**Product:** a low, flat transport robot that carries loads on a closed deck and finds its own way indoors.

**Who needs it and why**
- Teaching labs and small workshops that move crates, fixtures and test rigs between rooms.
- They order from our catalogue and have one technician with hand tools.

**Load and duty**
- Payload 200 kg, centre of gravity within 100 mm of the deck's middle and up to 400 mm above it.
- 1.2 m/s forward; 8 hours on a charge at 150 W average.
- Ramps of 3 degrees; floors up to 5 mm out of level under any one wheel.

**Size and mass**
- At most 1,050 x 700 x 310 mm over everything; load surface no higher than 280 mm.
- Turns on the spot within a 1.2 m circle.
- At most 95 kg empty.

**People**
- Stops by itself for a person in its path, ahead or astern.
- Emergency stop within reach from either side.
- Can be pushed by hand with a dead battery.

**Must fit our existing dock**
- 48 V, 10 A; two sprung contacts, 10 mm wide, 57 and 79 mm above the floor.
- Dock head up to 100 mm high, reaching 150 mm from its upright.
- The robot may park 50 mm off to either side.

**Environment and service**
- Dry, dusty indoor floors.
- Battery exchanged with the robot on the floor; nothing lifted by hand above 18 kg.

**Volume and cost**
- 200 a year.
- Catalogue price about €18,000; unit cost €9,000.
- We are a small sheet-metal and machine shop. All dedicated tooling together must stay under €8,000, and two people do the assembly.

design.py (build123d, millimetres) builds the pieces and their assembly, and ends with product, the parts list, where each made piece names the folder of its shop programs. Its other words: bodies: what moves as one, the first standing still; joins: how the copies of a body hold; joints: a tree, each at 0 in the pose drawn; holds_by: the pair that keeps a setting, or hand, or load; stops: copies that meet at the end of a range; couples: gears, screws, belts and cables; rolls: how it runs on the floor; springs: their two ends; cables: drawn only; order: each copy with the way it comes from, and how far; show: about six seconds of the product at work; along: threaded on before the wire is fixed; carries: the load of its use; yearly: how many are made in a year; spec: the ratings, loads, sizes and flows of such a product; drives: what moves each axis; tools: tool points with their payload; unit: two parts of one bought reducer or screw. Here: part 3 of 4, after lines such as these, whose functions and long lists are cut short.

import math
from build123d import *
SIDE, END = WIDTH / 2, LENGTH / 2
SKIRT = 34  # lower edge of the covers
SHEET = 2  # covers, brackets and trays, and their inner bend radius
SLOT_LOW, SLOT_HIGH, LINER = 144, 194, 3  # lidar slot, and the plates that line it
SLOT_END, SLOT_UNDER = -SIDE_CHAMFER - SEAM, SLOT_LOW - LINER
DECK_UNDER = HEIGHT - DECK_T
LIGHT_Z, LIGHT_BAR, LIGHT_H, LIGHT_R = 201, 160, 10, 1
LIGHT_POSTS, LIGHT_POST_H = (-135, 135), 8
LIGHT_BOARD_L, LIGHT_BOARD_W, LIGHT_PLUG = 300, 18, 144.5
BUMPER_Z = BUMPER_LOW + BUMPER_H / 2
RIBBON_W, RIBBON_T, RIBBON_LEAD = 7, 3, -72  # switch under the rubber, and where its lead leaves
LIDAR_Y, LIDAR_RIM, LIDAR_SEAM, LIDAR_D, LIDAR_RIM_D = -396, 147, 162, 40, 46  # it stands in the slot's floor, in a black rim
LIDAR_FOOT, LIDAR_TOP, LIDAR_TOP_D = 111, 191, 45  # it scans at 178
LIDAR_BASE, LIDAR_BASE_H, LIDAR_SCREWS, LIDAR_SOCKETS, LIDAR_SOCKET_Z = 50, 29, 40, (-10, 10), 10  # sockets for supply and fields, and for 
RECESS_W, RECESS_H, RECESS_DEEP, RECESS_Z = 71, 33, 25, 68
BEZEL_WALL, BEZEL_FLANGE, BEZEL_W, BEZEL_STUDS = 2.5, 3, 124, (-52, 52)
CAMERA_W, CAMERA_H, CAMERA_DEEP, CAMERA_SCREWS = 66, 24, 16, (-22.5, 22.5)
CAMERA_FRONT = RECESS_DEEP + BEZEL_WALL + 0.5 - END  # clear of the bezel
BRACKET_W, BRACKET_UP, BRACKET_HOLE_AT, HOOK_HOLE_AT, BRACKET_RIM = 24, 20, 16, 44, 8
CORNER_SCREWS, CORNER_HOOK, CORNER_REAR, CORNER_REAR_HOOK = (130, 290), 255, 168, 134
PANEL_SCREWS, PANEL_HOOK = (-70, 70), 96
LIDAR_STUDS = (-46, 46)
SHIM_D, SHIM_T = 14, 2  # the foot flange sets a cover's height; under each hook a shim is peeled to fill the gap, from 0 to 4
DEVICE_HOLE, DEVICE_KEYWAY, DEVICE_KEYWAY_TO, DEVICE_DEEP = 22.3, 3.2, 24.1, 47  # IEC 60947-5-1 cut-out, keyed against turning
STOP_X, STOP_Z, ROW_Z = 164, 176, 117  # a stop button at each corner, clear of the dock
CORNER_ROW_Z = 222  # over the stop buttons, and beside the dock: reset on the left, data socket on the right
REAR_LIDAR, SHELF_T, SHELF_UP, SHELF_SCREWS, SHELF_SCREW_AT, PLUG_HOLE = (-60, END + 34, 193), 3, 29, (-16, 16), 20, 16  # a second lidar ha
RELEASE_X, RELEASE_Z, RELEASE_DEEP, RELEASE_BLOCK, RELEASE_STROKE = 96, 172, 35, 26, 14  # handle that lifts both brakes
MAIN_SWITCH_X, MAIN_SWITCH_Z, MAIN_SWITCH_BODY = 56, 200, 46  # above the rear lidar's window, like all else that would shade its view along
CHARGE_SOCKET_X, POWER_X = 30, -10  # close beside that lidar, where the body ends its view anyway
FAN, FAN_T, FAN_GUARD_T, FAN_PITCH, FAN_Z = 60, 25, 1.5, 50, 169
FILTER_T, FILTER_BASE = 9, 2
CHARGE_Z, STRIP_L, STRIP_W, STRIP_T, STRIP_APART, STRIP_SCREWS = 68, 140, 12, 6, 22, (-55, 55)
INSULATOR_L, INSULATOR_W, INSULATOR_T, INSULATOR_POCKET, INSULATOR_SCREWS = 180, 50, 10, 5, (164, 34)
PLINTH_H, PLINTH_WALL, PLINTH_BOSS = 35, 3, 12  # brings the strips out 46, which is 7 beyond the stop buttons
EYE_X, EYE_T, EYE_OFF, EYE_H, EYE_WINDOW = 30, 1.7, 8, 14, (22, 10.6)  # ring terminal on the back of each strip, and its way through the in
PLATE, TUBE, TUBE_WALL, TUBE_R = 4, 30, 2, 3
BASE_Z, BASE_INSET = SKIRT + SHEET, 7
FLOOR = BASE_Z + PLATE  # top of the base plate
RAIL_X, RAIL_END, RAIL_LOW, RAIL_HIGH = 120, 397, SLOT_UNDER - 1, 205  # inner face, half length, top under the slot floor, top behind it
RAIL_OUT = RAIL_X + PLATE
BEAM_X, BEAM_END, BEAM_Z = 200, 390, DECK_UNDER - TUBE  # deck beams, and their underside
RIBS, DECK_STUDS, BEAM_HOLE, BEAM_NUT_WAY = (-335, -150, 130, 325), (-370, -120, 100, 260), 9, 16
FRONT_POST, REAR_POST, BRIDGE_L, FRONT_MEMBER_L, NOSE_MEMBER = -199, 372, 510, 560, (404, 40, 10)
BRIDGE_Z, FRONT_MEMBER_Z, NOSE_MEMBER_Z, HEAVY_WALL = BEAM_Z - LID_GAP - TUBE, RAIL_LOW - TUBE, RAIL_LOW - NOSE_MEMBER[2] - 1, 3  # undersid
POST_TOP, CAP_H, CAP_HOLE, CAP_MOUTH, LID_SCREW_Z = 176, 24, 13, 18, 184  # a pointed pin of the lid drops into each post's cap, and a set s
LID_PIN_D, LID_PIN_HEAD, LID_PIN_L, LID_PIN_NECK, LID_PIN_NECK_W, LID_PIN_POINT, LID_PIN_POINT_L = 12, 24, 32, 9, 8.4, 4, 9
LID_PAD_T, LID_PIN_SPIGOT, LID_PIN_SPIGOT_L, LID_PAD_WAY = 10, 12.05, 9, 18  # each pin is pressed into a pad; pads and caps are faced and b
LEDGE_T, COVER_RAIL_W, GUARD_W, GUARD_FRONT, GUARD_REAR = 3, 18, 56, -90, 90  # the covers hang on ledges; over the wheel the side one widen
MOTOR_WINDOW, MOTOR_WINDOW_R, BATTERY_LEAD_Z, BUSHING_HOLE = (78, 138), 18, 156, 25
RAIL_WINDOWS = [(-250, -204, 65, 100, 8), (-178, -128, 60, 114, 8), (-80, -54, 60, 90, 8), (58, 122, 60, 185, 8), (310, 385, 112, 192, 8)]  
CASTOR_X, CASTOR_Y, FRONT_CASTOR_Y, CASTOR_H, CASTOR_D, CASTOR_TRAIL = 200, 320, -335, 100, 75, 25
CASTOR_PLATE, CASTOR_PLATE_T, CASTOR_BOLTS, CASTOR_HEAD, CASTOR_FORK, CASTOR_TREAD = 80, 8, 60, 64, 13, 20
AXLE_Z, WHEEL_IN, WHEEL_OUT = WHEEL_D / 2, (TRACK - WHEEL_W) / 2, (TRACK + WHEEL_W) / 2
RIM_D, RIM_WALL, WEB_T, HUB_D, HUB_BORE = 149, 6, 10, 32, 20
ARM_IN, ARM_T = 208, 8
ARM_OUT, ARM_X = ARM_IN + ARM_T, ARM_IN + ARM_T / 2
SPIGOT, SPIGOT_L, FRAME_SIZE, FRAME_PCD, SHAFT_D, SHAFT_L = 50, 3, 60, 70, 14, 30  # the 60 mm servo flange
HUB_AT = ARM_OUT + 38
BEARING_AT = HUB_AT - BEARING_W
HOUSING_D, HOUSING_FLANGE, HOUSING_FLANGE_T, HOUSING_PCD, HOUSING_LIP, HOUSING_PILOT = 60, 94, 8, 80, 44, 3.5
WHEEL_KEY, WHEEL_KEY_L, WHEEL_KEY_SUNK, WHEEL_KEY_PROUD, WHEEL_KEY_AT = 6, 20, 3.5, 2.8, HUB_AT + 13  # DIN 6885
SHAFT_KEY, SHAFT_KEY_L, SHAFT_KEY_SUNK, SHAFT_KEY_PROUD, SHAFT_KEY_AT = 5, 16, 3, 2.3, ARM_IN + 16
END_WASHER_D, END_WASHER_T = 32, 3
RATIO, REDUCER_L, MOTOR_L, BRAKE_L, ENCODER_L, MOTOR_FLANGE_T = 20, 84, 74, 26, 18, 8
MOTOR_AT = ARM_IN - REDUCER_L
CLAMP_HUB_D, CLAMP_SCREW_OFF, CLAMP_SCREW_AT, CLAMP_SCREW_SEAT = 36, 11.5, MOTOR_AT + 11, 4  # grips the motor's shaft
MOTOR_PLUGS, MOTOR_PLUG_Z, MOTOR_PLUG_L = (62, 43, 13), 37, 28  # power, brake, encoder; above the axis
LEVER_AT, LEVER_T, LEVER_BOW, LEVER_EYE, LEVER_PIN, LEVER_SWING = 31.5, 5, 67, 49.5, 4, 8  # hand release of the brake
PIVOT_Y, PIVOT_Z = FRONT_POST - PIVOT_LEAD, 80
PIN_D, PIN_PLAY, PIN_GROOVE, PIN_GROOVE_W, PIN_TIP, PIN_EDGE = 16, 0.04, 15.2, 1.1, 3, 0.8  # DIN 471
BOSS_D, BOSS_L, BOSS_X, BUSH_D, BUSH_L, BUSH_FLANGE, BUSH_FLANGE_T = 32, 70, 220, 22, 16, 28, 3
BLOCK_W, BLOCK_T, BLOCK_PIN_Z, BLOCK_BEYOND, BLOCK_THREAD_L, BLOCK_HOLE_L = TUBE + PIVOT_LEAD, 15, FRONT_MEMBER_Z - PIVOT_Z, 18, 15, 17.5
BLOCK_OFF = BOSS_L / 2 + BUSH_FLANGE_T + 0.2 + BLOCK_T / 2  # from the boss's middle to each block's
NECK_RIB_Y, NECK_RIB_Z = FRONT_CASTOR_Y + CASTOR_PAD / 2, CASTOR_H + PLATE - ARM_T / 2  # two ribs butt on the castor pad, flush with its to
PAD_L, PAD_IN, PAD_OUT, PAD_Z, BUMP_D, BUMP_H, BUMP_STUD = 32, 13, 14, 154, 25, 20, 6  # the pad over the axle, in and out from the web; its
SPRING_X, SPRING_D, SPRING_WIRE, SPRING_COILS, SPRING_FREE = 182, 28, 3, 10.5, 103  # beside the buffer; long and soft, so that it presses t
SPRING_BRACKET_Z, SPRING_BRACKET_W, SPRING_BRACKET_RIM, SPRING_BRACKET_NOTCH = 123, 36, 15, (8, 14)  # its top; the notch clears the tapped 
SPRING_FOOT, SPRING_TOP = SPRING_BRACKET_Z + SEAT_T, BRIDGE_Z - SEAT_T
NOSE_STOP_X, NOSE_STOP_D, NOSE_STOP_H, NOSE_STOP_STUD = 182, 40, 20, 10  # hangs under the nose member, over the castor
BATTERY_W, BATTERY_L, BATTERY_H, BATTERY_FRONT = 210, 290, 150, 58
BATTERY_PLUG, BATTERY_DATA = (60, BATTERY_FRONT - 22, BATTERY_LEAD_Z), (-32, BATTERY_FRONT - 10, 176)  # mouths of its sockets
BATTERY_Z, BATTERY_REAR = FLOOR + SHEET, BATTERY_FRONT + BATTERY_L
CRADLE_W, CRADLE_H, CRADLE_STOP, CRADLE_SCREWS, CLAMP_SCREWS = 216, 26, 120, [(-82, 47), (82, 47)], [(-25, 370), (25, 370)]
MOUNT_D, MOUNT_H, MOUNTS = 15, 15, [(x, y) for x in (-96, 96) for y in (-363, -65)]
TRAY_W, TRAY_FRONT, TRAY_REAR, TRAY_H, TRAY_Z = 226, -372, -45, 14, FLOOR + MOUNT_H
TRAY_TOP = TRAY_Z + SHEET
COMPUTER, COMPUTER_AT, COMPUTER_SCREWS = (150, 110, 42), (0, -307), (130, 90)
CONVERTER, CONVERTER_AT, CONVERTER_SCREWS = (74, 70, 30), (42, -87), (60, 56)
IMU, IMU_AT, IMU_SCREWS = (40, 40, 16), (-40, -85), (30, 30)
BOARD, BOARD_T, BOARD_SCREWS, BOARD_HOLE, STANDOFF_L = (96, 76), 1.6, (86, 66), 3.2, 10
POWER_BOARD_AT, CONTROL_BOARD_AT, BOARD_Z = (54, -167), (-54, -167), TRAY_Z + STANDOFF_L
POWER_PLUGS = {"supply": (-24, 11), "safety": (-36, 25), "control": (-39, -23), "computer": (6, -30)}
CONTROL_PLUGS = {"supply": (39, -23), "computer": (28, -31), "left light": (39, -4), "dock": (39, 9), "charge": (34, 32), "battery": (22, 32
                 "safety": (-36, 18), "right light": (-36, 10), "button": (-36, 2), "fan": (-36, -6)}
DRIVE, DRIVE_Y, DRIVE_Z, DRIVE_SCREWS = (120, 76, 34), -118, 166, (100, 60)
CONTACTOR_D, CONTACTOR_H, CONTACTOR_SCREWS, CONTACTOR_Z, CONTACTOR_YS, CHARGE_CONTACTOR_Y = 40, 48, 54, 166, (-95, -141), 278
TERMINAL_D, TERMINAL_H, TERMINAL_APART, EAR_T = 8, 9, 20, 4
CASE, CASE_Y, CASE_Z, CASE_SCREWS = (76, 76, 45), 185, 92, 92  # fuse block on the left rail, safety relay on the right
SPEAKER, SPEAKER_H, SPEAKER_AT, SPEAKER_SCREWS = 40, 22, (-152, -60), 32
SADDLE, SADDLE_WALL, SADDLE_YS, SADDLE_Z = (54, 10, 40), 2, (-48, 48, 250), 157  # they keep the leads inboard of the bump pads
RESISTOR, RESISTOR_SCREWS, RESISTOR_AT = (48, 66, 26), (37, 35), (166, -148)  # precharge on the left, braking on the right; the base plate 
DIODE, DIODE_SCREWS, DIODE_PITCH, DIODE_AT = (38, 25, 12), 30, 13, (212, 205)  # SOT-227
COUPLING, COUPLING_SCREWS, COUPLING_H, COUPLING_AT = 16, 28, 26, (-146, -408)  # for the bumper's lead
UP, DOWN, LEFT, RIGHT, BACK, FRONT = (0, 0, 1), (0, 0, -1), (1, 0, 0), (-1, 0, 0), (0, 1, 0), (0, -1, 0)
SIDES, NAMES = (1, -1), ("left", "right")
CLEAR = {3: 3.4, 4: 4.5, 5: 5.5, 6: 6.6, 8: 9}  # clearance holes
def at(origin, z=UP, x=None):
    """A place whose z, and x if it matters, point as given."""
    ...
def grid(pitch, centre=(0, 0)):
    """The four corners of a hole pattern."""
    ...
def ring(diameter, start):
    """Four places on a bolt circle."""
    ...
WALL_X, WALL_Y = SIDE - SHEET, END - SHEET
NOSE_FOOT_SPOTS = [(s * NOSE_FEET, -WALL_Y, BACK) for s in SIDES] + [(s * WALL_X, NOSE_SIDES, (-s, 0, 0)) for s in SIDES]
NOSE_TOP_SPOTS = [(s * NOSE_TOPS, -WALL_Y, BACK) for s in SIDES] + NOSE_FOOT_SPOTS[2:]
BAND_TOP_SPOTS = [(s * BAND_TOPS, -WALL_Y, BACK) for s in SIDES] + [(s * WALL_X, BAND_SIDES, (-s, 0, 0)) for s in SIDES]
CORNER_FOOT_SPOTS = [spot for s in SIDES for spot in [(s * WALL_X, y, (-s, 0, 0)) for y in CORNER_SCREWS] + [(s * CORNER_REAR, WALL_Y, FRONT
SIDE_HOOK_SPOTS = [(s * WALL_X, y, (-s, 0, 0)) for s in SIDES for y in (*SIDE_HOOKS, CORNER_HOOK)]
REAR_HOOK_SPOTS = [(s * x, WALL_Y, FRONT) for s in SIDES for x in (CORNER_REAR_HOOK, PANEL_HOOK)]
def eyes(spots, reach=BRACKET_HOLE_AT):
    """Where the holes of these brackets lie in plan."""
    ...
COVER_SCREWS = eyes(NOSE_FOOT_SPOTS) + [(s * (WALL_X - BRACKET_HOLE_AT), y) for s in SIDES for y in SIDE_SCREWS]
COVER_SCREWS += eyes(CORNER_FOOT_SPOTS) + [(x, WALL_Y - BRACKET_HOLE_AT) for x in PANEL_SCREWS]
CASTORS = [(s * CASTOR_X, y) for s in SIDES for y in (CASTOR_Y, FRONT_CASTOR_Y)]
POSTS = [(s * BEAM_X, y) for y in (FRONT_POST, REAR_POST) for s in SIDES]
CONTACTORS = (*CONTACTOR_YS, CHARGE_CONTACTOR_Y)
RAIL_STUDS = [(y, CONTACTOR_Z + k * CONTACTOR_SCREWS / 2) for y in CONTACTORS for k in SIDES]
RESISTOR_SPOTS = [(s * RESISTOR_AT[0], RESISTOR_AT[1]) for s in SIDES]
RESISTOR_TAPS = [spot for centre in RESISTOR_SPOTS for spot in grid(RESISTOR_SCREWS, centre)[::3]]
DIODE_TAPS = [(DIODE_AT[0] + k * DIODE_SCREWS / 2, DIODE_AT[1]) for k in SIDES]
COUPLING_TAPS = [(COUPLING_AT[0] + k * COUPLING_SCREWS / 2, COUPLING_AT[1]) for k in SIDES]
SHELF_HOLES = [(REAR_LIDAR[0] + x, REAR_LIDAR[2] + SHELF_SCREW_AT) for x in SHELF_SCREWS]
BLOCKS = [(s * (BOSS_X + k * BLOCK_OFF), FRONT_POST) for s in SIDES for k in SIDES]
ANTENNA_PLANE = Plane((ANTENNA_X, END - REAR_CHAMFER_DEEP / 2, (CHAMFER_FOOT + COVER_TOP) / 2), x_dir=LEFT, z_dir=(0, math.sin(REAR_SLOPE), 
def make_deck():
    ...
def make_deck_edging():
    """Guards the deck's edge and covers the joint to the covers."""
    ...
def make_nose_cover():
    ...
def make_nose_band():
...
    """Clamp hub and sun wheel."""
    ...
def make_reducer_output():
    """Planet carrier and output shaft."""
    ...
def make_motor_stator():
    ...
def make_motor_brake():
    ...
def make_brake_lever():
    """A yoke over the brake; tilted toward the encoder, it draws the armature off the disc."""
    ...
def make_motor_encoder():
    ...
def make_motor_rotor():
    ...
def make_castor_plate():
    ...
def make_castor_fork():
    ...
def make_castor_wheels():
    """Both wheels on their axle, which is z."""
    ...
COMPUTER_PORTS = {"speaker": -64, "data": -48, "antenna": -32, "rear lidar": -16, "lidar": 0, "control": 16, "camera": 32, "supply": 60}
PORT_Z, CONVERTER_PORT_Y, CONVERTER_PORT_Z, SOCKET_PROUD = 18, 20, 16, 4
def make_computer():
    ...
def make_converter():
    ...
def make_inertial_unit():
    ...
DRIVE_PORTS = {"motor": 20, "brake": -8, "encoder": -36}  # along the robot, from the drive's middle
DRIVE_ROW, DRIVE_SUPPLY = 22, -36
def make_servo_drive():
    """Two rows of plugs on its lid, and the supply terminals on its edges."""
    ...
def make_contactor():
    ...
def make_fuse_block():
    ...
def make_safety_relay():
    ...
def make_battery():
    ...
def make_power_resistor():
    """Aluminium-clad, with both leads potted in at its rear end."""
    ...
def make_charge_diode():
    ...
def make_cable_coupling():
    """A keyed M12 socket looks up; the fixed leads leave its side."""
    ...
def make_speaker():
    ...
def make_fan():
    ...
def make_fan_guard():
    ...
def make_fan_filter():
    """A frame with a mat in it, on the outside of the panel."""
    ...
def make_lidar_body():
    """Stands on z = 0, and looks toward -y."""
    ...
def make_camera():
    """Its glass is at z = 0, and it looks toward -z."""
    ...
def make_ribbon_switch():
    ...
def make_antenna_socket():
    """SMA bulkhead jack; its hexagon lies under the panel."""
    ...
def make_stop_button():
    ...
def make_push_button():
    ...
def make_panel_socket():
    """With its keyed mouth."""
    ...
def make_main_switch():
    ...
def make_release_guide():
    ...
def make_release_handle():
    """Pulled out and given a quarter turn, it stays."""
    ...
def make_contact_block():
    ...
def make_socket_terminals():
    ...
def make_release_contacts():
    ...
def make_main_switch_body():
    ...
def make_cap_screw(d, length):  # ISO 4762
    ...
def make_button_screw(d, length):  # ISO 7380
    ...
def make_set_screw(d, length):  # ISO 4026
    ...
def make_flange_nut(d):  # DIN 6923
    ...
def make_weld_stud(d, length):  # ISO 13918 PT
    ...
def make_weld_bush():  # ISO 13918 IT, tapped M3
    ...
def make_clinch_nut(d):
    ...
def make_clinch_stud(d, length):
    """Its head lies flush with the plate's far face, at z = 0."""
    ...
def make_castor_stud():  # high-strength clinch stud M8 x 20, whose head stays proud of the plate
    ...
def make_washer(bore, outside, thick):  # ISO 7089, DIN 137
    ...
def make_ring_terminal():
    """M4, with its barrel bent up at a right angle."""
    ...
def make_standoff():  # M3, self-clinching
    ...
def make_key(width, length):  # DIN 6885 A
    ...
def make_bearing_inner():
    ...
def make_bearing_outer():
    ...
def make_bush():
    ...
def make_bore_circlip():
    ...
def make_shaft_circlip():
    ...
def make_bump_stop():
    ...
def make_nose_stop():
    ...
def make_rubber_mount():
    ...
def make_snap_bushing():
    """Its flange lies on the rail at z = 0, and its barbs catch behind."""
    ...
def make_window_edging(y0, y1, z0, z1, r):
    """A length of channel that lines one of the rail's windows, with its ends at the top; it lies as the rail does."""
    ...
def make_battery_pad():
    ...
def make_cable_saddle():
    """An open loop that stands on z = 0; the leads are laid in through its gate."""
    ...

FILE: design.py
# Places

def hub(side, out=0.0, up=0.0, across=0.0, inward=False):
    """A place on a drive's axis, out from the robot's middle, with z outward and x up."""
    return at((side * out, across, AXLE_Z + up), (-side if inward else side, 0, 0), UP)


def pivot(side, out=0.0, inward=False):
    """A place on a rocker's pin, out from the middle of its boss."""
    return hub(side, BOSS_X + out, PIVOT_Z - AXLE_Z, PIVOT_Y, inward)


def brackets(spots, z, hanging=False):
    """Brackets whose level leg has its outer face at z, and whose other leg stands or hangs."""
    way = Vector(DOWN if hanging else UP)
    return [Location(Plane((x, y, z), x_dir=Vector(inward).cross(way), z_dir=way)) for x, y, inward in spots]


def over(points, z, way=UP):
    return [at((x, y, z), way) for x, y in points]


def on_panel(x, z, depth=0.0, outward=False):
    return at((x, END - depth, z), BACK if outward else FRONT)


def on_rail(side, y, z, out=0.0, x=None):
    return at((side * (RAIL_OUT + out), y, z), (side, 0, 0), x or (0, side, 0))


FAN_SCREWS = grid((FAN_PITCH, FAN_PITCH), (0, FAN_Z))
BUTTONS = [(POWER_X, ROW_Z), (STOP_X, CORNER_ROW_Z)]  # power and reset
LIGHT_SPOTS = [(s, y) for s in SIDES for y in LIGHT_POSTS]
SADDLES = [(1, y) for y in SADDLE_YS[:2]] + [(-1, y) for y in SADDLE_YS]
CASTOR_STUDS = [spot for centre in CASTORS for spot in grid((CASTOR_BOLTS, CASTOR_BOLTS), centre)]
STRIP_BACK = INSULATOR_POCKET - INSULATOR_T - PLINTH_H
BAND_STUDS, FLOOR_STUDS = eyes(BAND_TOP_SPOTS), eyes(NOSE_TOP_SPOTS) + [(x, LIDAR_Y) for x in LIDAR_STUDS]
BEAM_STUDS = [(s * BEAM_X, y) for s in SIDES for y in DECK_STUDS]
SIDE_LEDGE, REAR_LEDGE = BRIDGE_Z, RAIL_HIGH + LEDGE_T  # their tops
HOOK_SEATS = [(*spot, z) for spots, z in ((SIDE_HOOK_SPOTS, SIDE_LEDGE), (REAR_HOOK_SPOTS, REAR_LEDGE)) for spot in eyes(spots, HOOK_HOLE_AT)]
LIDARS = [at((0, LIDAR_Y, LIDAR_FOOT)), at(REAR_LIDAR, DOWN)]

if __name__ == "__main__":
    rail, tower, cross_member, front_post, rear_post = make_rail(), make_castor_tower(), make_cross_member(), make_front_post(), make_rear_post()
    beam, lid_pin, post_cap, bracket, stud_bracket, hook = make_deck_beam(), make_lid_pin(), make_post_cap(), make_cover_bracket(), make_stud_bracket(), make_cover_hook()
    cover_rail, rear_ledge, foam, lid_pad, shim = make_cover_rail(), make_rear_ledge(), make_battery_pad(), make_lid_pad(), make_washer(CLEAR[4], SHIM_D, SHIM_T)
    castor_plate, castor_fork, castor_wheels = make_castor_plate(), make_castor_fork(), make_castor_wheels()
    arm, boss, arm_rib, pad, bush, pin, block = make_swing_arm(), make_pivot_boss(), make_arm_rib(), make_bump_pad(), make_bush(), make_pivot_pin(), make_pivot_block()
    castor_pad, lever, resistor, lidar_body, lidar_head = make_castor_pad(), make_brake_lever(), make_power_resistor(), make_lidar_body(), make_lidar_head()
    nose_stop, wheel_spring, spring_bracket, spring_seat, spring_cap = make_nose_stop(), make_wheel_spring(), make_spring_bracket(), make_spring_seat(), make_spring_cap()
    housing, axle, washer, wheel_hub, tyre = make_hub_housing(), make_axle(), make_end_washer(), make_wheel_hub(), make_tyre()
    inner_ring, outer_ring, bore_clip, shaft_clip, set_screw = make_bearing_inner(), make_bearing_outer(), make_bore_circlip(), make_shaft_circlip(), make_set_screw(5, 10)
    oldham_hub, oldham_disc, wheel_key, shaft_key = make_oldham_hub(), make_oldham_disc(), make_key(WHEEL_KEY, WHEEL_KEY_L), make_key(SHAFT_KEY, SHAFT_KEY_L)
    reducer, reducer_in, reducer_out = make_reducer_case(), make_reducer_input(), make_reducer_output()
    stator, rotor, brake, encoder = make_motor_stator(), make_motor_rotor(), make_motor_brake(), make_motor_encoder()
    drive, contactor, bump_stop, mount, bushing, standoff = make_servo_drive(), make_contactor(), make_bump_stop(), make_rubber_mount(), make_snap_bushing(), make_standoff()
    lens, light_board, weld_bush, clinch_nut, strip = make_light_lens(), make_light_board(), make_weld_bush(), make_clinch_nut(4), make_charge_strip()
    stop_button, push_button, contacts, socket, terminals = make_stop_button(), make_push_button(), make_contact_block(), make_panel_socket(), make_socket_terminals()
    m3x6, m4x6, m4x8, m4x10, m4x40, m6x10, m6x16, m8x16 = [make_button_screw(*size) for size in ((3, 6), (4, 6), (4, 8), (4, 10), (4, 40), (6, 10), (6, 16), (8, 16))]
    cap4x12, cap4x50, cap5x16, cap5x25, cap6x16, cap8x16 = [make_cap_screw(*size) for size in ((4, 12), (4, 50), (5, 16), (5, 25), (6, 16), (8, 16))]
    stud4x10, stud4x12, stud6x10, lid_screw = *[make_weld_stud(*size) for size in ((4, 10), (4, 12), (6, 10))], make_set_screw(8, 12)
    nut4, nut6, nut8, saddle = make_flange_nut(4), make_flange_nut(6), make_flange_nut(8), make_cable_saddle()
    stud4x15, stud8x20, clinch_nut6, terminal = make_clinch_stud(4, 15), make_castor_stud(), make_clinch_nut(6), make_ring_terminal()
    washer6, wave_washer = make_washer(6.4, 12, 1.6), make_washer(4.3, 9, 0.5)
    nose_edging, tray_edging, converter_edging, battery_edging, rear_edging = [make_window_edging(*window) for window in RAIL_WINDOWS]
    rails = [at((x, 0, 0), LEFT) for x in (RAIL_X, -RAIL_OUT)]

    assembly = Compound(children=[
        Location() * make_base_plate(),  # Base plate-1
        *[place * clinch_nut6 for place in over(CRADLE_SCREWS + CLAMP_SCREWS, BASE_Z, DOWN)],  # Battery nut
        *[place * rail for place in rails],  # Rail
        *[on_rail(1, *spot, -PLATE) * stud4x15 for spot in RAIL_STUDS],  # Contactor stud
        *[Location((s * CASTOR_X, CASTOR_Y, 0), (0, 0, 0 if s > 0 else 180)) * tower for s in SIDES],  # Castor tower
        Location((0, FRONT_CASTOR_Y, NOSE_MEMBER_Z)) * make_nose_member(),  # Nose member-1
        *[at((s * NOSE_STOP_X, FRONT_CASTOR_Y, NOSE_MEMBER_Z), DOWN) * nose_stop for s in SIDES],  # Nose stop
        Location((0, FRONT_POST, FRONT_MEMBER_Z + TUBE / 2)) * make_front_member(),  # Front member-1
        Location() * make_tail_member(),  # Tail member-1
        Location((0, 0, BRIDGE_Z + TUBE / 2)) * make_bridge(),  # Bridge-1
        *[at((s * BEAM_X, FRONT_POST, (RAIL_LOW + POST_TOP) / 2), (s, 0, 0), UP) * front_post for s in SIDES],  # Front post
        *[at((s * BEAM_X, REAR_POST, (CASTOR_H + PLATE + POST_TOP) / 2), (s, 0, 0), UP) * rear_post for s in SIDES],  # Rear post
        *[at((x, y, POST_TOP), UP, LEFT if y > 0 else RIGHT) * post_cap for x, y in POSTS],  # Post cap
        *[at((0, 0, SIDE_LEDGE - LEDGE_T * (s > 0)), (0, 0, s), (s, 0, 0)) * cover_rail for s in SIDES],  # Cover rail
        *[Location((s * (CORNER_REAR_HOOK + PANEL_HOOK) / 2, WALL_Y - HOOK_HOLE_AT, RAIL_HIGH)) * rear_ledge for s in SIDES],  # Rear ledge
        *[place * stud8x20 for place in over(CASTOR_STUDS, CASTOR_H + PLATE, DOWN)],  # Castor stud
        *[place * castor_plate for place in over(CASTORS, 0)],  # Castor plate
        *[place * castor_fork for place in over(CASTORS, 0)],  # Castor fork
        *[at((x, y + CASTOR_TRAIL, CASTOR_D / 2), LEFT) * castor_wheels for x, y in CASTORS],  # Castor wheels
        *[place * nut8 for place in over(CASTOR_STUDS, CASTOR_H - CASTOR_PLATE_T, DOWN)],  # Castor nut

        *[at((s * ARM_X, 0, AXLE_Z), LEFT) * arm for s in SIDES],  # Swing arm
        *[pivot(s) * boss for s in SIDES],  # Pivot boss
        *[at((s * ARM_OUT, PIVOT_Y - k * BOSS_D / 2, PIVOT_Z), (0, 0, k * s), (0, -k, 0)) * arm_rib for s in SIDES for k in SIDES],  # Arm rib
        *[at((s * ARM_X + k * ARM_T / 2, NECK_RIB_Y, NECK_RIB_Z), (0, 0, -k), BACK) * arm_rib for s in SIDES for k in SIDES],  # Arm rib
        *[at((s * CASTOR_X, FRONT_CASTOR_Y, CASTOR_H)) * castor_pad for s in SIDES],  # Castor pad
        *[at((s * ARM_X, 0, PAD_Z), UP, (s, 0, 0)) * pad for s in SIDES],  # Bump pad
        *[at((s * ARM_X, 0, PAD_Z)) * bump_stop for s in SIDES],  # Bump stop
        *[at((s * SPRING_X, 0, SPRING_BRACKET_Z), UP, (s, 0, 0)) * spring_bracket for s in SIDES],  # Spring bracket
        *[at((s * SPRING_X, 0, SPRING_BRACKET_Z)) * spring_seat for s in SIDES],  # Spring seat
        *[at((s * SPRING_X, 0, SPRING_FOOT)) * wheel_spring for s in SIDES],  # Wheel spring
        *[at((s * SPRING_X, 0, BRIDGE_Z), DOWN) * spring_cap for s in SIDES],  # Spring cap
        *[pivot(s, k * BOSS_L / 2, k < 0) * bush for s in SIDES for k in SIDES],  # Pivot bush
        *[pivot(s) * pin for s in SIDES],  # Pivot pin
        *[place * block for place in over(BLOCKS, FRONT_MEMBER_Z, DOWN)],  # Pivot block
        *[pivot(s, k * (BLOCK_OFF + BLOCK_T / 2 + 0.05), k < 0) * shaft_clip for s in SIDES for k in SIDES],  # Pin circlip
        *[at((x, PIVOT_Y, PIVOT_Z - (PIN_D - PIN_PLAY) / 2 - 10), DOWN) * set_screw for x, _ in BLOCKS],  # Pin set screw
        *[place * cap8x16 for place in over(BLOCKS, FRONT_MEMBER_Z + HEAVY_WALL)],  # Pivot block screw

        *[hub(s) * housing for s in SIDES],  # Hub housing
        *[hub(s, ARM_OUT + HOUSING_FLANGE_T, *spot) * cap6x16 for s in SIDES for spot in ring(HOUSING_PCD, 0)],  # Housing screw
        *[hub(s, BEARING_AT) * outer_ring for s in SIDES],  # Bearing outer ring
        *[hub(s, BEARING_AT) * inner_ring for s in SIDES],  # Bearing inner ring
        *[hub(s, HUB_AT + 0.05) * bore_clip for s in SIDES],  # Bearing circlip
        *[hub(s) * axle for s in SIDES],  # Axle
        *[at((s * WHEEL_KEY_AT, 0, AXLE_Z + HUB_BORE / 2 - WHEEL_KEY_SUNK)) * wheel_key for s in SIDES],  # Wheel key
        *[hub(s) * wheel_hub for s in SIDES],  # Wheel hub
        *[hub(s) * tyre for s in SIDES],  # Tyre
        *[hub(s, WHEEL_OUT) * washer for s in SIDES],  # End washer
        *[hub(s, WHEEL_OUT + END_WASHER_T) * m8x16 for s in SIDES],  # Wheel screw
        *[hub(s) * reducer for s in SIDES],  # Reducer case
        *[hub(s) * reducer_in for s in SIDES],  # Reducer input

        *[hub(s) * at((CLAMP_SCREW_OFF, CLAMP_SCREW_SEAT, CLAMP_SCREW_AT), BACK) * cap4x12 for s in SIDES],  # Reducer clamp screw
        *[hub(s) * reducer_out for s in SIDES],  # Reducer output
        *[at((s * SHAFT_KEY_AT, 0, AXLE_Z + SHAFT_D / 2 - SHAFT_KEY_SUNK)) * shaft_key for s in SIDES],  # Reducer key
        *[hub(s) * oldham_hub for s in SIDES],  # Oldham hub
        *[hub(s) * oldham_disc for s in SIDES],  # Oldham disc
        *[hub(s, ARM_OUT + HOUSING_FLANGE_T, *spot) * cap5x25 for s in SIDES for spot in ring(FRAME_PCD, 45)],  # Reducer screw
        *[hub(s) * stator for s in SIDES],  # Motor stator
        *[hub(s) * rotor for s in SIDES],  # Motor rotor
        *[hub(s) * brake for s in SIDES],  # Motor brake
        *[hub(s) * lever for s in SIDES],  # Brake lever
        *[hub(s) * encoder for s in SIDES],  # Motor encoder
        *[hub(s, MOTOR_AT - MOTOR_FLANGE_T, *spot, inward=True) * cap5x16 for s in SIDES for spot in ring(FRAME_PCD, 45)],  # Motor screw

        *[at((s * RAIL_X, DRIVE_Y, DRIVE_Z), (-s, 0, 0)) * drive for s in SIDES],  # Servo drive
        *[on_rail(s, *spot) * m4x10 for s in SIDES for spot in grid(DRIVE_SCREWS, (DRIVE_Y, DRIVE_Z))],  # Drive screw
        *[on_rail(1, y, CONTACTOR_Z, x=UP) * contactor for y in CONTACTORS],  # Contactor
        *[on_rail(1, *spot, EAR_T) * nut4 for spot in RAIL_STUDS],  # Contactor nut
        on_rail(1, CASE_Y, CASE_Z) * make_fuse_block(),  # Fuse block-1
        on_rail(-1, CASE_Y, CASE_Z) * make_safety_relay(),  # Safety relay-1
        *[on_rail(s, CASE_Y + k * CASE_SCREWS / 2, CASE_Z, EAR_T) * m4x8 for s in SIDES for k in SIDES],  # Case screw
        *[on_rail(s, 0, BATTERY_LEAD_Z) * bushing for s in SIDES],  # Snap bushing
        *[on_rail(s, y, SADDLE_Z, x=UP) * saddle for s, y in SADDLES],  # Cable saddle
        *[on_rail(s, y, SADDLE_Z, SADDLE_WALL) * m4x6 for s, y in SADDLES],  # Saddle screw
        rails[1] * nose_edging,  # Nose edging-1
        *[place * tray_edging for place in rails],  # Tray edging
        rails[0] * converter_edging,  # Converter edging-1
        *[place * battery_edging for place in rails],  # Battery edging
        *[place * rear_edging for place in rails],  # Rear edging
        Location((*SPEAKER_AT, FLOOR)) * make_speaker(),  # Speaker-1
        *[place * m3x6 for place in over(grid((SPEAKER_SCREWS, SPEAKER_SCREWS), SPEAKER_AT), FLOOR + 2)],  # Speaker screw
        *[place * resistor for place in over(RESISTOR_SPOTS, FLOOR)],  # Power resistor
        *[place * m4x8 for place in over(RESISTOR_TAPS, FLOOR + EAR_T)],  # Resistor screw
        Location((*DIODE_AT, FLOOR)) * make_charge_diode(),  # Charge diode-1
        *[place * m4x6 for place in over(DIODE_TAPS, FLOOR + 2)],  # Diode screw
        Location((*COUPLING_AT, FLOOR)) * make_cable_coupling(),  # Cable coupling-1
        *[place * m3x6 for place in over(COUPLING_TAPS, FLOOR + 2)],  # Coupling screw
        *[place * mount for place in over(MOUNTS, FLOOR)],  # Rubber mount
        *[place * m4x8 for place in over(MOUNTS, BASE_Z, DOWN)],  # Mount screw
        Location() * make_electronics_tray(),  # Electronics tray-1
        *[place * m4x6 for place in over(MOUNTS, TRAY_TOP)],  # Tray screw
        Location((*COMPUTER_AT, TRAY_TOP)) * make_computer(),  # Computer-1
        Location((*CONVERTER_AT, TRAY_TOP)) * make_converter(),  # Converter-1
        *[place * m4x8 for place in over(TRAY_UNIT_SCREWS, TRAY_Z, DOWN)],  # Unit screw
        Location((*IMU_AT, TRAY_TOP)) * make_inertial_unit(),  # Inertial unit-1
        *[place * m3x6 for place in over(grid(IMU_SCREWS, IMU_AT), TRAY_Z, DOWN)],  # Inertial unit screw
        *[place * standoff for place in over(STANDOFFS, TRAY_Z)],  # Standoff
        Location((*POWER_BOARD_AT, BOARD_Z)) * make_power_board(),  # Power board-1
        Location((*CONTROL_BOARD_AT, BOARD_Z)) * make_control_board(),  # Control board-1
        *[place * m3x6 for place in over(STANDOFFS, BOARD_Z + BOARD_T)],  # Board screw
        Location() * make_battery_tray(),  # Battery tray-1
        *[place * m6x10 for place in over(CRADLE_SCREWS, BATTERY_Z)],  # Battery tray screw
        Location((0, BATTERY_FRONT + BATTERY_L / 2, BATTERY_Z)) * make_battery(),  # Battery-1
        Location() * make_battery_clamp(),  # Battery clamp-1
        *[place * washer6 for place in over(CLAMP_SCREWS, BATTERY_Z + PLATE)],  # Battery clamp washer
        *[place * m6x16 for place in over(CLAMP_SCREWS, BATTERY_Z + PLATE + 1.6)],  # Battery clamp screw

        Location() * make_nose_cover(),  # Nose cover-1
        *[place * bracket for place in brackets(NOSE_FOOT_SPOTS, SKIRT)],  # Cover bracket
        *[place * stud_bracket for place in brackets(NOSE_TOP_SPOTS, SLOT_UNDER, True)],  # Stud bracket
        Location() * make_slot_floor(),  # Slot floor-1
        *[place * stud4x10 for place in over(FLOOR_STUDS, SLOT_UNDER, DOWN)],  # Floor stud
        *[place * nut4 for place in over(FLOOR_STUDS, SLOT_UNDER - SHEET, DOWN)],  # Floor nut
        at((0, LIDAR_Y, SLOT_UNDER), DOWN) * make_lidar_bracket(),  # Lidar bracket-1
        *[place * lidar_body for place in LIDARS],  # Lidar body
        *[place * lidar_head for place in LIDARS],  # Lidar head
        *[place * at((x, y, -t), DOWN) * m3x6 for place, t in zip(LIDARS, (SHEET, SHELF_T)) for x, y in grid((LIDAR_SCREWS, LIDAR_SCREWS))],  # Lidar screw
        *[at((x, -WALL_Y, RECESS_Z), BACK) * stud4x12 for x in BEZEL_STUDS],  # Camera stud
        at((0, -WALL_Y, RECESS_Z), BACK) * make_camera_bezel(),  # Camera bezel-1
        at((0, BEZEL_FLANGE - WALL_Y, RECESS_Z), BACK) * make_camera_bracket(),  # Camera bracket-1
        at((0, CAMERA_FRONT, RECESS_Z), BACK) * make_camera(),  # Camera-1
        *[at((x, CAMERA_FRONT + CAMERA_DEEP + SHEET, RECESS_Z), BACK) * m3x6 for x in CAMERA_SCREWS],  # Camera screw
        *[at((x, BEZEL_FLANGE + SHEET - WALL_Y, RECESS_Z), BACK) * nut4 for x in BEZEL_STUDS],  # Camera nut
        Location() * make_ribbon_switch(),  # Ribbon switch-1
        Location() * make_bumper(),  # Bumper-1

        Location() * make_deck(),  # Deck-1
        Location() * make_deck_edging(),  # Deck edging-1
        *[at((s * BEAM_X, 0, BEAM_Z + TUBE / 2), UP, BACK) * beam for s in SIDES],  # Deck beam
        *[Location((0, y, BEAM_Z + TUBE / 2)) * cross_member for y in RIBS],  # Cross member
        *[Location((0, y, BEAM_Z)) * foam for y in RIBS[2:]],  # Battery pad
        *[place * lid_pad for place in over(POSTS, BEAM_Z, DOWN)],  # Lid pad
        *[place * lid_pin for place in over(POSTS, BEAM_Z - LID_PAD_T, DOWN)],  # Lid pin
        *[at((x, y + math.copysign(LID_PIN_NECK / 2 + 12, y), LID_SCREW_Z), BACK if y > 0 else FRONT) * lid_screw for x, y in POSTS],  # Post screw
        *[place * stud6x10 for place in over(BEAM_STUDS, DECK_UNDER, DOWN)],  # Beam stud
        *[place * nut6 for place in over(BEAM_STUDS, DECK_UNDER - TUBE_WALL, DOWN)],  # Beam nut
        *[place * stud4x10 for place in over(BAND_STUDS, DECK_UNDER, DOWN)],  # Deck stud
        *[place * nut4 for place in over(BAND_STUDS, DECK_UNDER - SHEET, DOWN)],  # Deck nut
        Location() * make_nose_band(),  # Nose band-1
        *[place * stud_bracket for place in brackets(BAND_TOP_SPOTS, DECK_UNDER, True)],  # Stud bracket
        *[place * bracket for place in brackets(NOSE_TOP_SPOTS, SLOT_HIGH + LINER)],  # Cover bracket
        *[place * clinch_nut for place in over(eyes(NOSE_TOP_SPOTS), SLOT_HIGH + LINER + SHEET)],  # Clinch nut
        Location() * make_slot_roof(),  # Slot roof-1
        *[place * m4x8 for place in over(eyes(NOSE_TOP_SPOTS), SLOT_HIGH, DOWN)],  # Roof screw

        Location() * make_left_side_cover(),  # Left side cover-1
        Location() * make_right_side_cover(),  # Right side cover-1
        *[at(seat) * shim for seat in HOOK_SEATS],  # Hook shim
        *[place * hook for place in brackets(SIDE_HOOK_SPOTS, SIDE_LEDGE + SHIM_T + SHEET, True) + brackets(REAR_HOOK_SPOTS, REAR_LEDGE + SHIM_T + SHEET, True)],  # Cover hook
        *[at((x, y, z + SHIM_T + SHEET)) * m4x10 for x, y, z in HOOK_SEATS],  # Hook screw
        *[at((s * WALL_X, 0, LIGHT_Z), (s, 0, 0)) * lens for s in SIDES],  # Light lens
        *[at((s * WALL_X, y, LIGHT_Z), (-s, 0, 0)) * weld_bush for s, y in LIGHT_SPOTS],  # Light post
        *[at((s * (WALL_X - LIGHT_POST_H - BOARD_T), 0, LIGHT_Z), (s, 0, 0), FRONT) * light_board for s in SIDES],  # Light board
        *[at((s * (WALL_X - LIGHT_POST_H - BOARD_T), y, LIGHT_Z), (-s, 0, 0)) * m3x6 for s, y in LIGHT_SPOTS],  # Light screw
        Location() * make_left_corner_cover(),  # Left corner cover-1
        Location() * make_right_corner_cover(),  # Right corner cover-1
        *[place * bracket for place in brackets(CORNER_FOOT_SPOTS, SKIRT)],  # Cover bracket
        *[place * m4x6 for place in over(COVER_SCREWS, SKIRT, DOWN)],  # Cover screw

        Location() * make_rear_panel(),  # Rear panel-1
        *[on_panel(s * STOP_X, STOP_Z) * stop_button for s in SIDES],  # Stop button
        *[on_panel(s * STOP_X, STOP_Z) * contacts for s in SIDES],  # Stop contacts
        at((REAR_LIDAR[0], END, REAR_LIDAR[2])) * make_lidar_shelf(),  # Lidar shelf-1
        *[on_panel(x, z, -SHELF_T, True) * cap4x12 for x, z in SHELF_HOLES],  # Shelf screw
        *[on_panel(x, z, SHEET) * nut4 for x, z in SHELF_HOLES],  # Shelf nut
        on_panel(RELEASE_X, RELEASE_Z) * make_release_guide(),  # Release guide-1
        on_panel(RELEASE_X, RELEASE_Z) * make_release_handle(),  # Release handle-1
        on_panel(RELEASE_X, RELEASE_Z) * make_release_contacts(),  # Release contacts-1
        *[on_panel(*spot) * push_button for spot in BUTTONS],  # Push button
        *[on_panel(*spot) * contacts for spot in BUTTONS],  # Button contacts
        on_panel(CHARGE_SOCKET_X, ROW_Z) * socket,  # Charge socket-1
        on_panel(CHARGE_SOCKET_X, ROW_Z) * terminals,  # Charge socket terminals-1
        on_panel(-STOP_X, CORNER_ROW_Z) * socket,  # Data socket-1
        on_panel(-STOP_X, CORNER_ROW_Z) * terminals,  # Data socket terminals-1
        on_panel(MAIN_SWITCH_X, MAIN_SWITCH_Z) * make_main_switch(),  # Main switch-1
        on_panel(MAIN_SWITCH_X, MAIN_SWITCH_Z) * make_main_switch_body(),  # Main switch body-1
        on_panel(0, FAN_Z, SHEET) * make_fan(),  # Fan-1
        on_panel(0, FAN_Z, SHEET + FAN_T) * make_fan_guard(),  # Fan guard-1
        on_panel(0, FAN_Z, outward=True) * make_fan_filter(),  # Fan filter-1
        *[on_panel(x, z, -FILTER_BASE, True) * m4x40 for x, z in FAN_SCREWS],  # Fan screw
        *[on_panel(x, z, SHEET + FAN_T + FAN_GUARD_T) * nut4 for x, z in FAN_SCREWS],  # Fan nut
        on_panel(0, CHARGE_Z, outward=True) * make_charge_plinth(),  # Charge plinth-1
        on_panel(0, CHARGE_Z, -PLINTH_H, True) * make_charge_insulator(),  # Charge insulator-1
        *[on_panel(0, CHARGE_Z + row, STRIP_BACK, True) * strip for row in STRIP_ROWS],  # Charge strip
        *[on_panel(x, CHARGE_Z + row, -PLINTH_H) * m4x10 for row in STRIP_ROWS for x in STRIP_SCREWS],  # Strip screw
        *[on_panel(EYE_X, CHARGE_Z + row, STRIP_BACK) * terminal for row in STRIP_ROWS],  # Ring terminal
        *[on_panel(EYE_X, CHARGE_Z + row, STRIP_BACK + EYE_T) * wave_washer for row in STRIP_ROWS],  # Terminal washer
        *[on_panel(EYE_X, CHARGE_Z + row, STRIP_BACK + EYE_T + 0.5) * m4x8 for row in STRIP_ROWS],  # Terminal screw
        *[on_panel(x, z, SHEET + PLATE) * cap4x50 for x, z in grid(INSULATOR_SCREWS, (0, CHARGE_Z))],  # Insulator screw
        Location(ANTENNA_PLANE) * make_antenna_socket(),  # Antenna socket-1
        Location(ANTENNA_PLANE) * make_antenna(),  # Antenna-1
    ])


# Harness: power runs outside the left rail and signals outside the right one, each lead in a lane of its own
# On the boards, only leads with the same pin-out have the same plug
# Covers and rear panel are wired from above, before the battery and the lid go in. The nose has service loops, and is plugged in while it stands off; no lead goes to the lid

BEND, BOWDEN_BEND = 3.3, 10  # radius of the bends, in diameters: of the leads, and of the Bowden cable's sheath
RED, BLACK, GREY, ORANGE, GREEN, BLUE, YELLOW = (f"{colour} plastic" for colour in ("red", "black", "grey", "orange", "green", "blue", "yellow"))
PLUG_Z = BOARD_Z + BOARD_T + 1
OVER_BOARDS, OVER_PLUGS, CROSS_Z = 88, 96, 106  # levels at which leads cross the electronics tray
LOW_LANES, MID_LANES, TOP_LANES = 138, 148, 176
CASE_TOP, CASE_FRONT, CASE_REAR = CASE_Z + CASE[1] / 2, CASE_Y - CASE[0] / 2, CASE_Y + CASE[0] / 2
STUD_X, STUD_REACH = RAIL_OUT + CONTACTOR_H + TERMINAL_H / 2, (TERMINAL_APART + TERMINAL_D) / 2
LID_X, SUPPLY_X, SUPPLY_Z = RAIL_X - DRIVE[2] - SOCKET_PROUD, RAIL_X - DRIVE[2] / 2, DRIVE_Z - DRIVE[1] / 2 - SOCKET_PROUD
CONTACTS_Y, TERMINALS_Y, SWITCH_UNDER = END - DEVICE_DEEP, END - DEVICE_DEEP + 15, MAIN_SWITCH_Z - MAIN_SWITCH_BODY / 2
LIDAR_PLUGS = [[tuple((place * Pos(x, LIDAR_BASE / 2 + SOCKET_PROUD, LIDAR_SOCKET_Z)).position) for x in LIDAR_SOCKETS] for place in LIDARS]  # front and rear: supply and fields, data
RESISTOR_REAR, RESISTOR_Z = RESISTOR_AT[1] + RESISTOR[1] / 2, FLOOR + RESISTOR[2] / 2
DIODE_PINS = [(x, y, FLOOR + DIODE[2]) for x, y in grid((DIODE_PITCH, DIODE_PITCH), DIODE_AT)]  # anode and cathode for the socket, then for the strips
EYE_Y, SIDE_ENTRY, BESIDE_BATTERY = END - STRIP_BACK - EYE_H, END - 24, (RAIL_X + BATTERY_W / 2) / 2
LEVER_Z, LEVER_FACE = AXLE_Z + LEVER_EYE, LEVER_AT + LEVER_T / 2


def lead(d, finish, *corners, bend=BEND):
    """Straight runs between corners. A corner is a point, or the coordinates in which it differs from the one before."""
    points = [Vector(corners[0])]
    for corner in corners[1:]:
        points.append(Vector(*{**dict(zip("xyz", points[-1])), **corner}.values()) if isinstance(corner, dict) else Vector(corner))
    ways = [(b - a).normalized() for a, b in zip(points, points[1:])]
    through = [(points[0], ways[0])]
    for corner, before, after in zip(points[1:], ways, ways[1:]):
        half = math.radians(before.get_angle(after)) / 2
        run, rise = bend * d * math.tan(half), bend * d * (1 / math.cos(half) - 1)
        through += [(corner - before * run, before), (corner + (after - before).normalized() * rise, (before + after).normalized()), (corner + after * run, after)]
    through.append((points[-1], ways[-1]))
    return {"d": d, "finish": finish, "through": [["frame", [round(v, 2) for v in point], [round(v, 3) for v in way]] for point, way in through]}


def to(**coordinates):
    return coordinates


def power_plug(name):
    return POWER_BOARD_AT[0] + POWER_PLUGS[name][0], POWER_BOARD_AT[1] + POWER_PLUGS[name][1], PLUG_Z


def control_plug(name):
    return CONTROL_BOARD_AT[0] + CONTROL_PLUGS[name][0], CONTROL_BOARD_AT[1] + CONTROL_PLUGS[name][1], PLUG_Z


def above(point, z):
    return *point[:2], z


def port(name, out=0):
    return COMPUTER_AT[0] + COMPUTER_PORTS[name], COMPUTER_AT[1] + COMPUTER[1] / 2 + SOCKET_PROUD + out, TRAY_TOP + PORT_Z


def converter_port(side):
    return CONVERTER_AT[0] + side * (CONVERTER[0] / 2 + SOCKET_PROUD), CONVERTER_AT[1] + CONVERTER_PORT_Y, TRAY_TOP + CONVERTER_PORT_Z


def drive_port(side, name, row, out=0):
    return side * (LID_X - out), DRIVE_Y + DRIVE_PORTS[name], DRIVE_Z + row * DRIVE_ROW


def motor_lead(side, name, plug, d, finish):
    """Hangs free between its two plugs, since the motor rides on the arm."""
    end = drive_port(side, name, -1)
    fixed = lead(d, finish, (side * plug, end[1] + BEND * d + 4, end[2]), to(y=end[1]), end)
    fixed["through"].insert(0, [f"{NAMES[side < 0]} arm", [side * plug, -MOTOR_PLUG_L / 2, AXLE_Z + MOTOR_PLUG_Z], FRONT])
    return fixed


def over_the_reducer(d, finish, x, *rest):
    """From the fuse block's front, forward along a low lane."""
    return lead(d, finish, (x, CASE_FRONT, CASE_TOP - 8), to(y=CASE_FRONT - 15), to(y=CASE_FRONT - 55, z=LOW_LANES), *rest)


def to_the_relay(d, finish, x, *start):
    """Out to a middle lane, and back along it to the safety relay."""
    return lead(d, finish, *start, to(x=x), to(z=MID_LANES), to(y=CASE_FRONT + 10), to(z=CASE_TOP))


def from_the_relay(d, x, y, z, *rest):
    """Forward from the safety relay, and in through the right rail's bushing."""
    return lead(d, YELLOW, (x, CASE_Y, CASE_TOP), to(z=BATTERY_LEAD_Z + z), to(y=y), *rest)


def light_lead(side, name, riser):
    x, y = side * (WALL_X - LIGHT_POST_H + 3), -LIGHT_BOARD_L / 2
    return lead(3, GREY, control_plug(name), to(z=OVER_BOARDS), to(x=side * riser), to(z=165), to(x=x, y=y - 22), to(z=LIGHT_Z), to(y=y))

def lidar_loop(side, finish, *rest):
    """From the front scanner, with 250 of slack under the slot's floor."""
    start = LIDAR_PLUGS[0][side > 0]
    return lead(5, finish, start, to(y=-260), to(x=start[0] + side * 40), to(y=-345), to(x=start[0] + side * 85), *rest)


def speed_lead(side, *start):
    """From an encoder's second socket, hanging free, and past the battery to the safety relay."""
    plug = [side * MOTOR_PLUGS[2], MOTOR_PLUG_L / 2, AXLE_Z + MOTOR_PLUG_Z]
    cable = lead(4, GREEN, plug, to(y=BATTERY_FRONT - 10), *start, to(x=-BESIDE_BATTERY), to(y=95), to(x=-146), to(y=CASE_FRONT))
    cable["through"][0][0] = f"{NAMES[side < 0]} arm"
    return cable


def precharge_lead(end):
    """To one of the two main terminals of contactor 2."""
    y = CONTACTOR_YS[1] - end * TERMINAL_APART / 2
    return lead(3, RED, (RESISTOR_AT[0] - end * 5, RESISTOR_REAR, RESISTOR_Z), to(y=RESISTOR_REAR + 12), to(z=80), to(y=y + 12), to(x=STUD_X + 16, y=y), to(z=CONTACTOR_Z), to(x=STUD_X + TERMINAL_H / 2))


def release_cable():
    """A Bowden cable: its sheath pushes the left brake's lever inward, while its wire pulls the right one."""
    sheath = lead(5, BLACK, (RELEASE_X, END - RELEASE_DEEP, RELEASE_Z), to(y=END - RELEASE_DEEP - 14), to(x=BESIDE_BATTERY, y=BATTERY_REAR + 4), to(y=CASE_Y), to(y=BATTERY_FRONT, z=LEVER_Z), to(y=0), to(x=LEVER_FACE), bend=BOWDEN_BEND)
    sheath["through"][-2][0], sheath["through"][-1][0] = "left arm", "left lever"  # its straight end rises and falls with the motor
    wire = [["handle", [RELEASE_X, END - RELEASE_STROKE - 8, RELEASE_Z], FRONT], *sheath["through"], ["right lever", [-LEVER_FACE, 0, LEVER_Z], RIGHT]]
    return [sheath, {"d": 1.5, "finish": "bright steel", "through": wire}]


ANTENNA_JACK = ANTENNA_PLANE.origin - ANTENNA_PLANE.z_dir * (SHEET + 8)
ANTENNA_TURN = ANTENNA_JACK - ANTENNA_PLANE.z_dir * ((ANTENNA_JACK.Z - TOP_LANES) / ANTENNA_PLANE.z_dir.Z)
CABLES = [
    # 48 V in 6 mm2: battery, main switch, contactors
    *[lead(6, finish, (BATTERY_PLUG[0] + k * 9, BATTERY_PLUG[1], BATTERY_LEAD_Z - 3), to(y=k * 4), to(x=lane), to(y=CASE_Y - 15), to(z=CASE_TOP)) for k, lane, finish in ((1, 146, RED), (-1, 154, BLACK))],
    *[lead(6, RED, (lane, CASE_REAR, CASE_TOP - 8), to(y=CASE_REAR + 20), to(y=CASE_REAR + 70, z=z), to(y=CONTACTS_Y - 5), to(x=BESIDE_BATTERY), to(x=94, y=CONTACTS_Y + 4), to(x=MAIN_SWITCH_X + off), to(z=SWITCH_UNDER))
      for lane, z, off in ((147, 120, 0), (156, 132, 12))],
    lead(6, RED, (164, CASE_Y - 15, CASE_TOP), to(z=CONTACTOR_Z), to(y=120), to(x=155, y=90), to(y=CONTACTOR_YS[0] + 42), to(x=STUD_X, y=CONTACTOR_YS[0] + 23), to(y=CONTACTOR_YS[0] + STUD_REACH)),
    lead(6, RED, (STUD_X, CONTACTOR_YS[0] - STUD_REACH, CONTACTOR_Z), to(y=CONTACTOR_YS[1] + STUD_REACH)),
    # 48 V in 4 mm2: both poles of each drive
    *[lead(4, RED, (STUD_X, CONTACTOR_YS[1] - TERMINAL_APART / 2 + s * 2.2, CONTACTOR_Z - TERMINAL_D / 2), to(z=CROSS_Z), to(x=s * SUPPLY_X), to(z=SUPPLY_Z)) for s in SIDES],
    *[over_the_reducer(4, BLACK, lane, to(y=DRIVE_Y + DRIVE_SUPPLY - back), to(z=CROSS_Z), to(x=s * SUPPLY_X), to(z=SUPPLY_Z)) for s, lane, back in ((1, 142, 4), (-1, 148, 8.5))],
    # Precharge resistor across contactor 2; two cores from the braking resistor to the right drive's chopper
    *[precharge_lead(end) for end in SIDES],
    lead(4, ORANGE, (-RESISTOR_AT[0], RESISTOR_REAR, RESISTOR_Z), to(y=RESISTOR_REAR + 15), to(z=81), to(x=-142, y=-135), to(x=-SUPPLY_X), to(z=104), to(y=-142, z=116), to(z=SUPPLY_Z)),
    # Motors, brakes and encoders, and the brakes' hand release
    *[motor_lead(s, name, plug, d, finish) for s in SIDES for name, plug, d, finish in zip(DRIVE_PORTS, MOTOR_PLUGS, (6, 4, 5), (ORANGE, GREY, GREEN))],
    *release_cable(),
    # Charging: plus strip, contactor 3, diode; plus of the socket, diode; both cathodes and both minus poles to the fuse block
    lead(4, RED, (EYE_X + EYE_OFF, EYE_Y, CHARGE_Z + STRIP_ROWS[0]), to(y=400), to(x=BESIDE_BATTERY), to(y=369), to(z=CONTACTOR_Z - 4), to(x=STUD_X), to(y=CHARGE_CONTACTOR_Y + 40), to(y=CHARGE_CONTACTOR_Y + 24, z=CONTACTOR_Z), to(y=CHARGE_CONTACTOR_Y + STUD_REACH)),
    lead(4, RED, (STUD_X, CHARGE_CONTACTOR_Y - STUD_REACH, CONTACTOR_Z), to(y=CASE_REAR + 25), above(DIODE_PINS[2], CONTACTOR_Z), DIODE_PINS[2]),
    lead(4, RED, (CHARGE_SOCKET_X, TERMINALS_Y, ROW_Z + 4), to(y=385), to(x=56, y=361), to(x=BESIDE_BATTERY), to(x=128, y=346), to(x=146, y=328, z=110), to(x=DIODE_PINS[0][0], y=CASE_REAR + 20), above(DIODE_PINS[0], 110), DIODE_PINS[0]),
    *[lead(4, RED, pin, to(z=z), to(y=CASE_FRONT - 22), to(x=160), to(y=CASE_FRONT)) for pin, z in ((DIODE_PINS[1], 80), (DIODE_PINS[3], 70))],
    lead(4, BLACK, (EYE_X + EYE_OFF, EYE_Y, CHARGE_Z + STRIP_ROWS[1]), to(y=392), to(x=BESIDE_BATTERY), to(y=CASE_Y), to(y=CASE_FRONT - 10, z=75), to(y=100), to(x=146), to(y=CASE_FRONT)),
    lead(4, BLACK, (CHARGE_SOCKET_X, TERMINALS_Y, ROW_Z - 1), to(y=385), to(x=56, y=355), to(x=BESIDE_BATTERY), to(x=132, y=325), to(y=CASE_REAR)),
    # Two-core leads of the converter, and of what the power board feeds
    over_the_reducer(4, BLACK, 156, to(y=converter_port(1)[1]), to(z=converter_port(1)[2]), converter_port(1)),
    lead(4, BLACK, converter_port(-1), to(x=-13), to(y=-92), to(x=0, y=-124, z=81), to(y=-150), above(power_plug("supply"), 81), power_plug("supply")),
    lead(4, BLACK, power_plug("computer"), to(z=OVER_BOARDS), above(port("supply", 30), OVER_BOARDS), port("supply", 14), port("supply")),
    lead(3, BLACK, power_plug("control"), to(z=OVER_BOARDS), above(control_plug("supply"), OVER_BOARDS), control_plug("supply")),
    to_the_relay(4, BLACK, -147, power_plug("safety"), to(z=OVER_PLUGS)),
    # Computer: both lidars' data, camera (with 280 of slack), control board, speaker, data socket, antenna
    lidar_loop(1, BLUE, to(y=port("lidar", 17)[1]), to(x=port("lidar")[0]), to(z=port("lidar")[2]), port("lidar")),
    lead(5, BLUE, port("rear lidar"), port("rear lidar", 36), to(x=-141), to(y=-170), to(z=TOP_LANES), to(y=325), to(z=140), to(y=362), to(x=LIDAR_PLUGS[1][1][0]), to(y=410), to(z=LIDAR_PLUGS[1][1][2]), LIDAR_PLUGS[1][1]),
    lead(4, BLACK, (20, CAMERA_FRONT + CAMERA_DEEP / 2, RECESS_Z + CAMERA_H / 2), to(z=104), to(y=-265), to(x=-10), to(y=-350), to(x=-40), to(y=port("camera", 24)[1]), above(port("camera", 24), 104), port("camera", 24), port("camera")),
    lead(3, GREY, control_plug("computer"), to(z=OVER_BOARDS), above(port("control", 28), OVER_BOARDS), port("control", 12), port("control")),
    lead(3, GREY, port("speaker"), port("speaker", 14), to(x=-163, z=69), to(y=-180), to(x=-176, y=-165), to(y=-92, z=75), to(x=SPEAKER_AT[0], y=SPEAKER_AT[1] - 8), to(z=FLOOR + SPEAKER_H)),
    lead(5, BLUE, port("data"), port("data", 21), to(x=-156), to(y=-178), to(z=110), to(x=-158, z=140), to(z=TOP_LANES), to(y=335), to(x=-STOP_X, y=380, z=CORNER_ROW_Z), to(y=TERMINALS_Y)),
    lead(3, BLACK, port("antenna"), port("antenna", 29), to(x=-149), to(y=-171), to(z=100), to(x=-153, z=130), to(z=TOP_LANES), to(y=ANTENNA_TURN.Y), ANTENNA_TURN, ANTENNA_JACK),
    # Control board: CAN to battery and drives, inertial unit, lights, fan, power button and the charge socket's pilot, coil of contactor 3, the strips' voltage, safety relay
    lead(3, GREY, control_plug("battery"), to(z=BATTERY_DATA[2]), BATTERY_DATA),
    lead(3, GREY, control_plug("drives"), to(z=DRIVE_Z + DRIVE_ROW), to(x=-LID_X)),
    lead(3, GREY, drive_port(-1, "encoder", 1), drive_port(1, "encoder", 1)),
    lead(3, GREY, control_plug("imu"), to(z=OVER_BOARDS), (*IMU_AT, OVER_BOARDS), to(z=TRAY_TOP + IMU[2] + SOCKET_PROUD)),
    light_lead(1, "left light", 163), light_lead(-1, "right light", 158),
    lead(3, BLACK, control_plug("fan"), to(z=OVER_BOARDS), to(x=-132), to(z=TOP_LANES), to(y=356), to(x=0), to(z=FAN_Z + FAN / 2 + 14), to(y=END - FAN_T + 5), to(z=FAN_Z + FAN / 2)),
    lead(3, GREY, control_plug("button"), to(z=OVER_BOARDS), to(x=-148), to(z=TOP_LANES), to(y=369), to(x=-58), to(x=POWER_X, y=CONTACTS_Y + 10), to(z=ROW_Z + 19)),
    lead(3, GREY, (POWER_X + 10, SIDE_ENTRY, ROW_Z), to(x=CHARGE_SOCKET_X - 10)),
    lead(3, GREY, control_plug("charge"), to(z=OVER_BOARDS), to(x=138), to(z=LOW_LANES - 3.5), to(y=CASE_Y), to(y=CASE_REAR + 15, z=CONTACTOR_Z), to(y=CHARGE_CONTACTOR_Y - CONTACTOR_D / 2)),
    lead(3, GREY, control_plug("dock"), to(z=OVER_PLUGS), to(x=160), to(z=LOW_LANES), to(y=70), to(x=STUD_X, y=110), to(y=CHARGE_CONTACTOR_Y + TERMINAL_APART / 2), to(z=CONTACTOR_Z - TERMINAL_D / 2)),
    to_the_relay(3, GREY, -139, control_plug("safety"), to(z=OVER_BOARDS)),
    # Stop circuit: twelve cores to each lidar, for its 24 V, its two outputs and three pairs that select its field; speed and direction of each wheel
    lidar_loop(-1, YELLOW, to(y=-280), to(y=-240, z=92), to(x=-161), to(y=-182), to(x=-176, y=-165), to(y=-145), to(y=-105, z=155), to(x=-158, y=-75), to(y=CASE_FRONT + 24), to(z=CASE_TOP)),
    lead(5, YELLOW, LIDAR_PLUGS[1][0], to(y=410), to(z=140), to(y=370), to(x=-156), to(y=CASE_REAR + 70), to(y=CASE_REAR + 30, z=CASE_TOP - 8), to(y=CASE_REAR)),
    speed_lead(1, to(x=-20, z=108)), speed_lead(-1),
    # The bumper's loop, and on from its coupling; the mirror contact of contactor 3, which says that the robot is docked
    lead(3, YELLOW, (RIBBON_LEAD, -END, BUMPER_Z), to(y=14 - END), to(z=105), to(x=-205), to(z=84), (*COUPLING_AT, 84), to(z=FLOOR + COUPLING_H)),
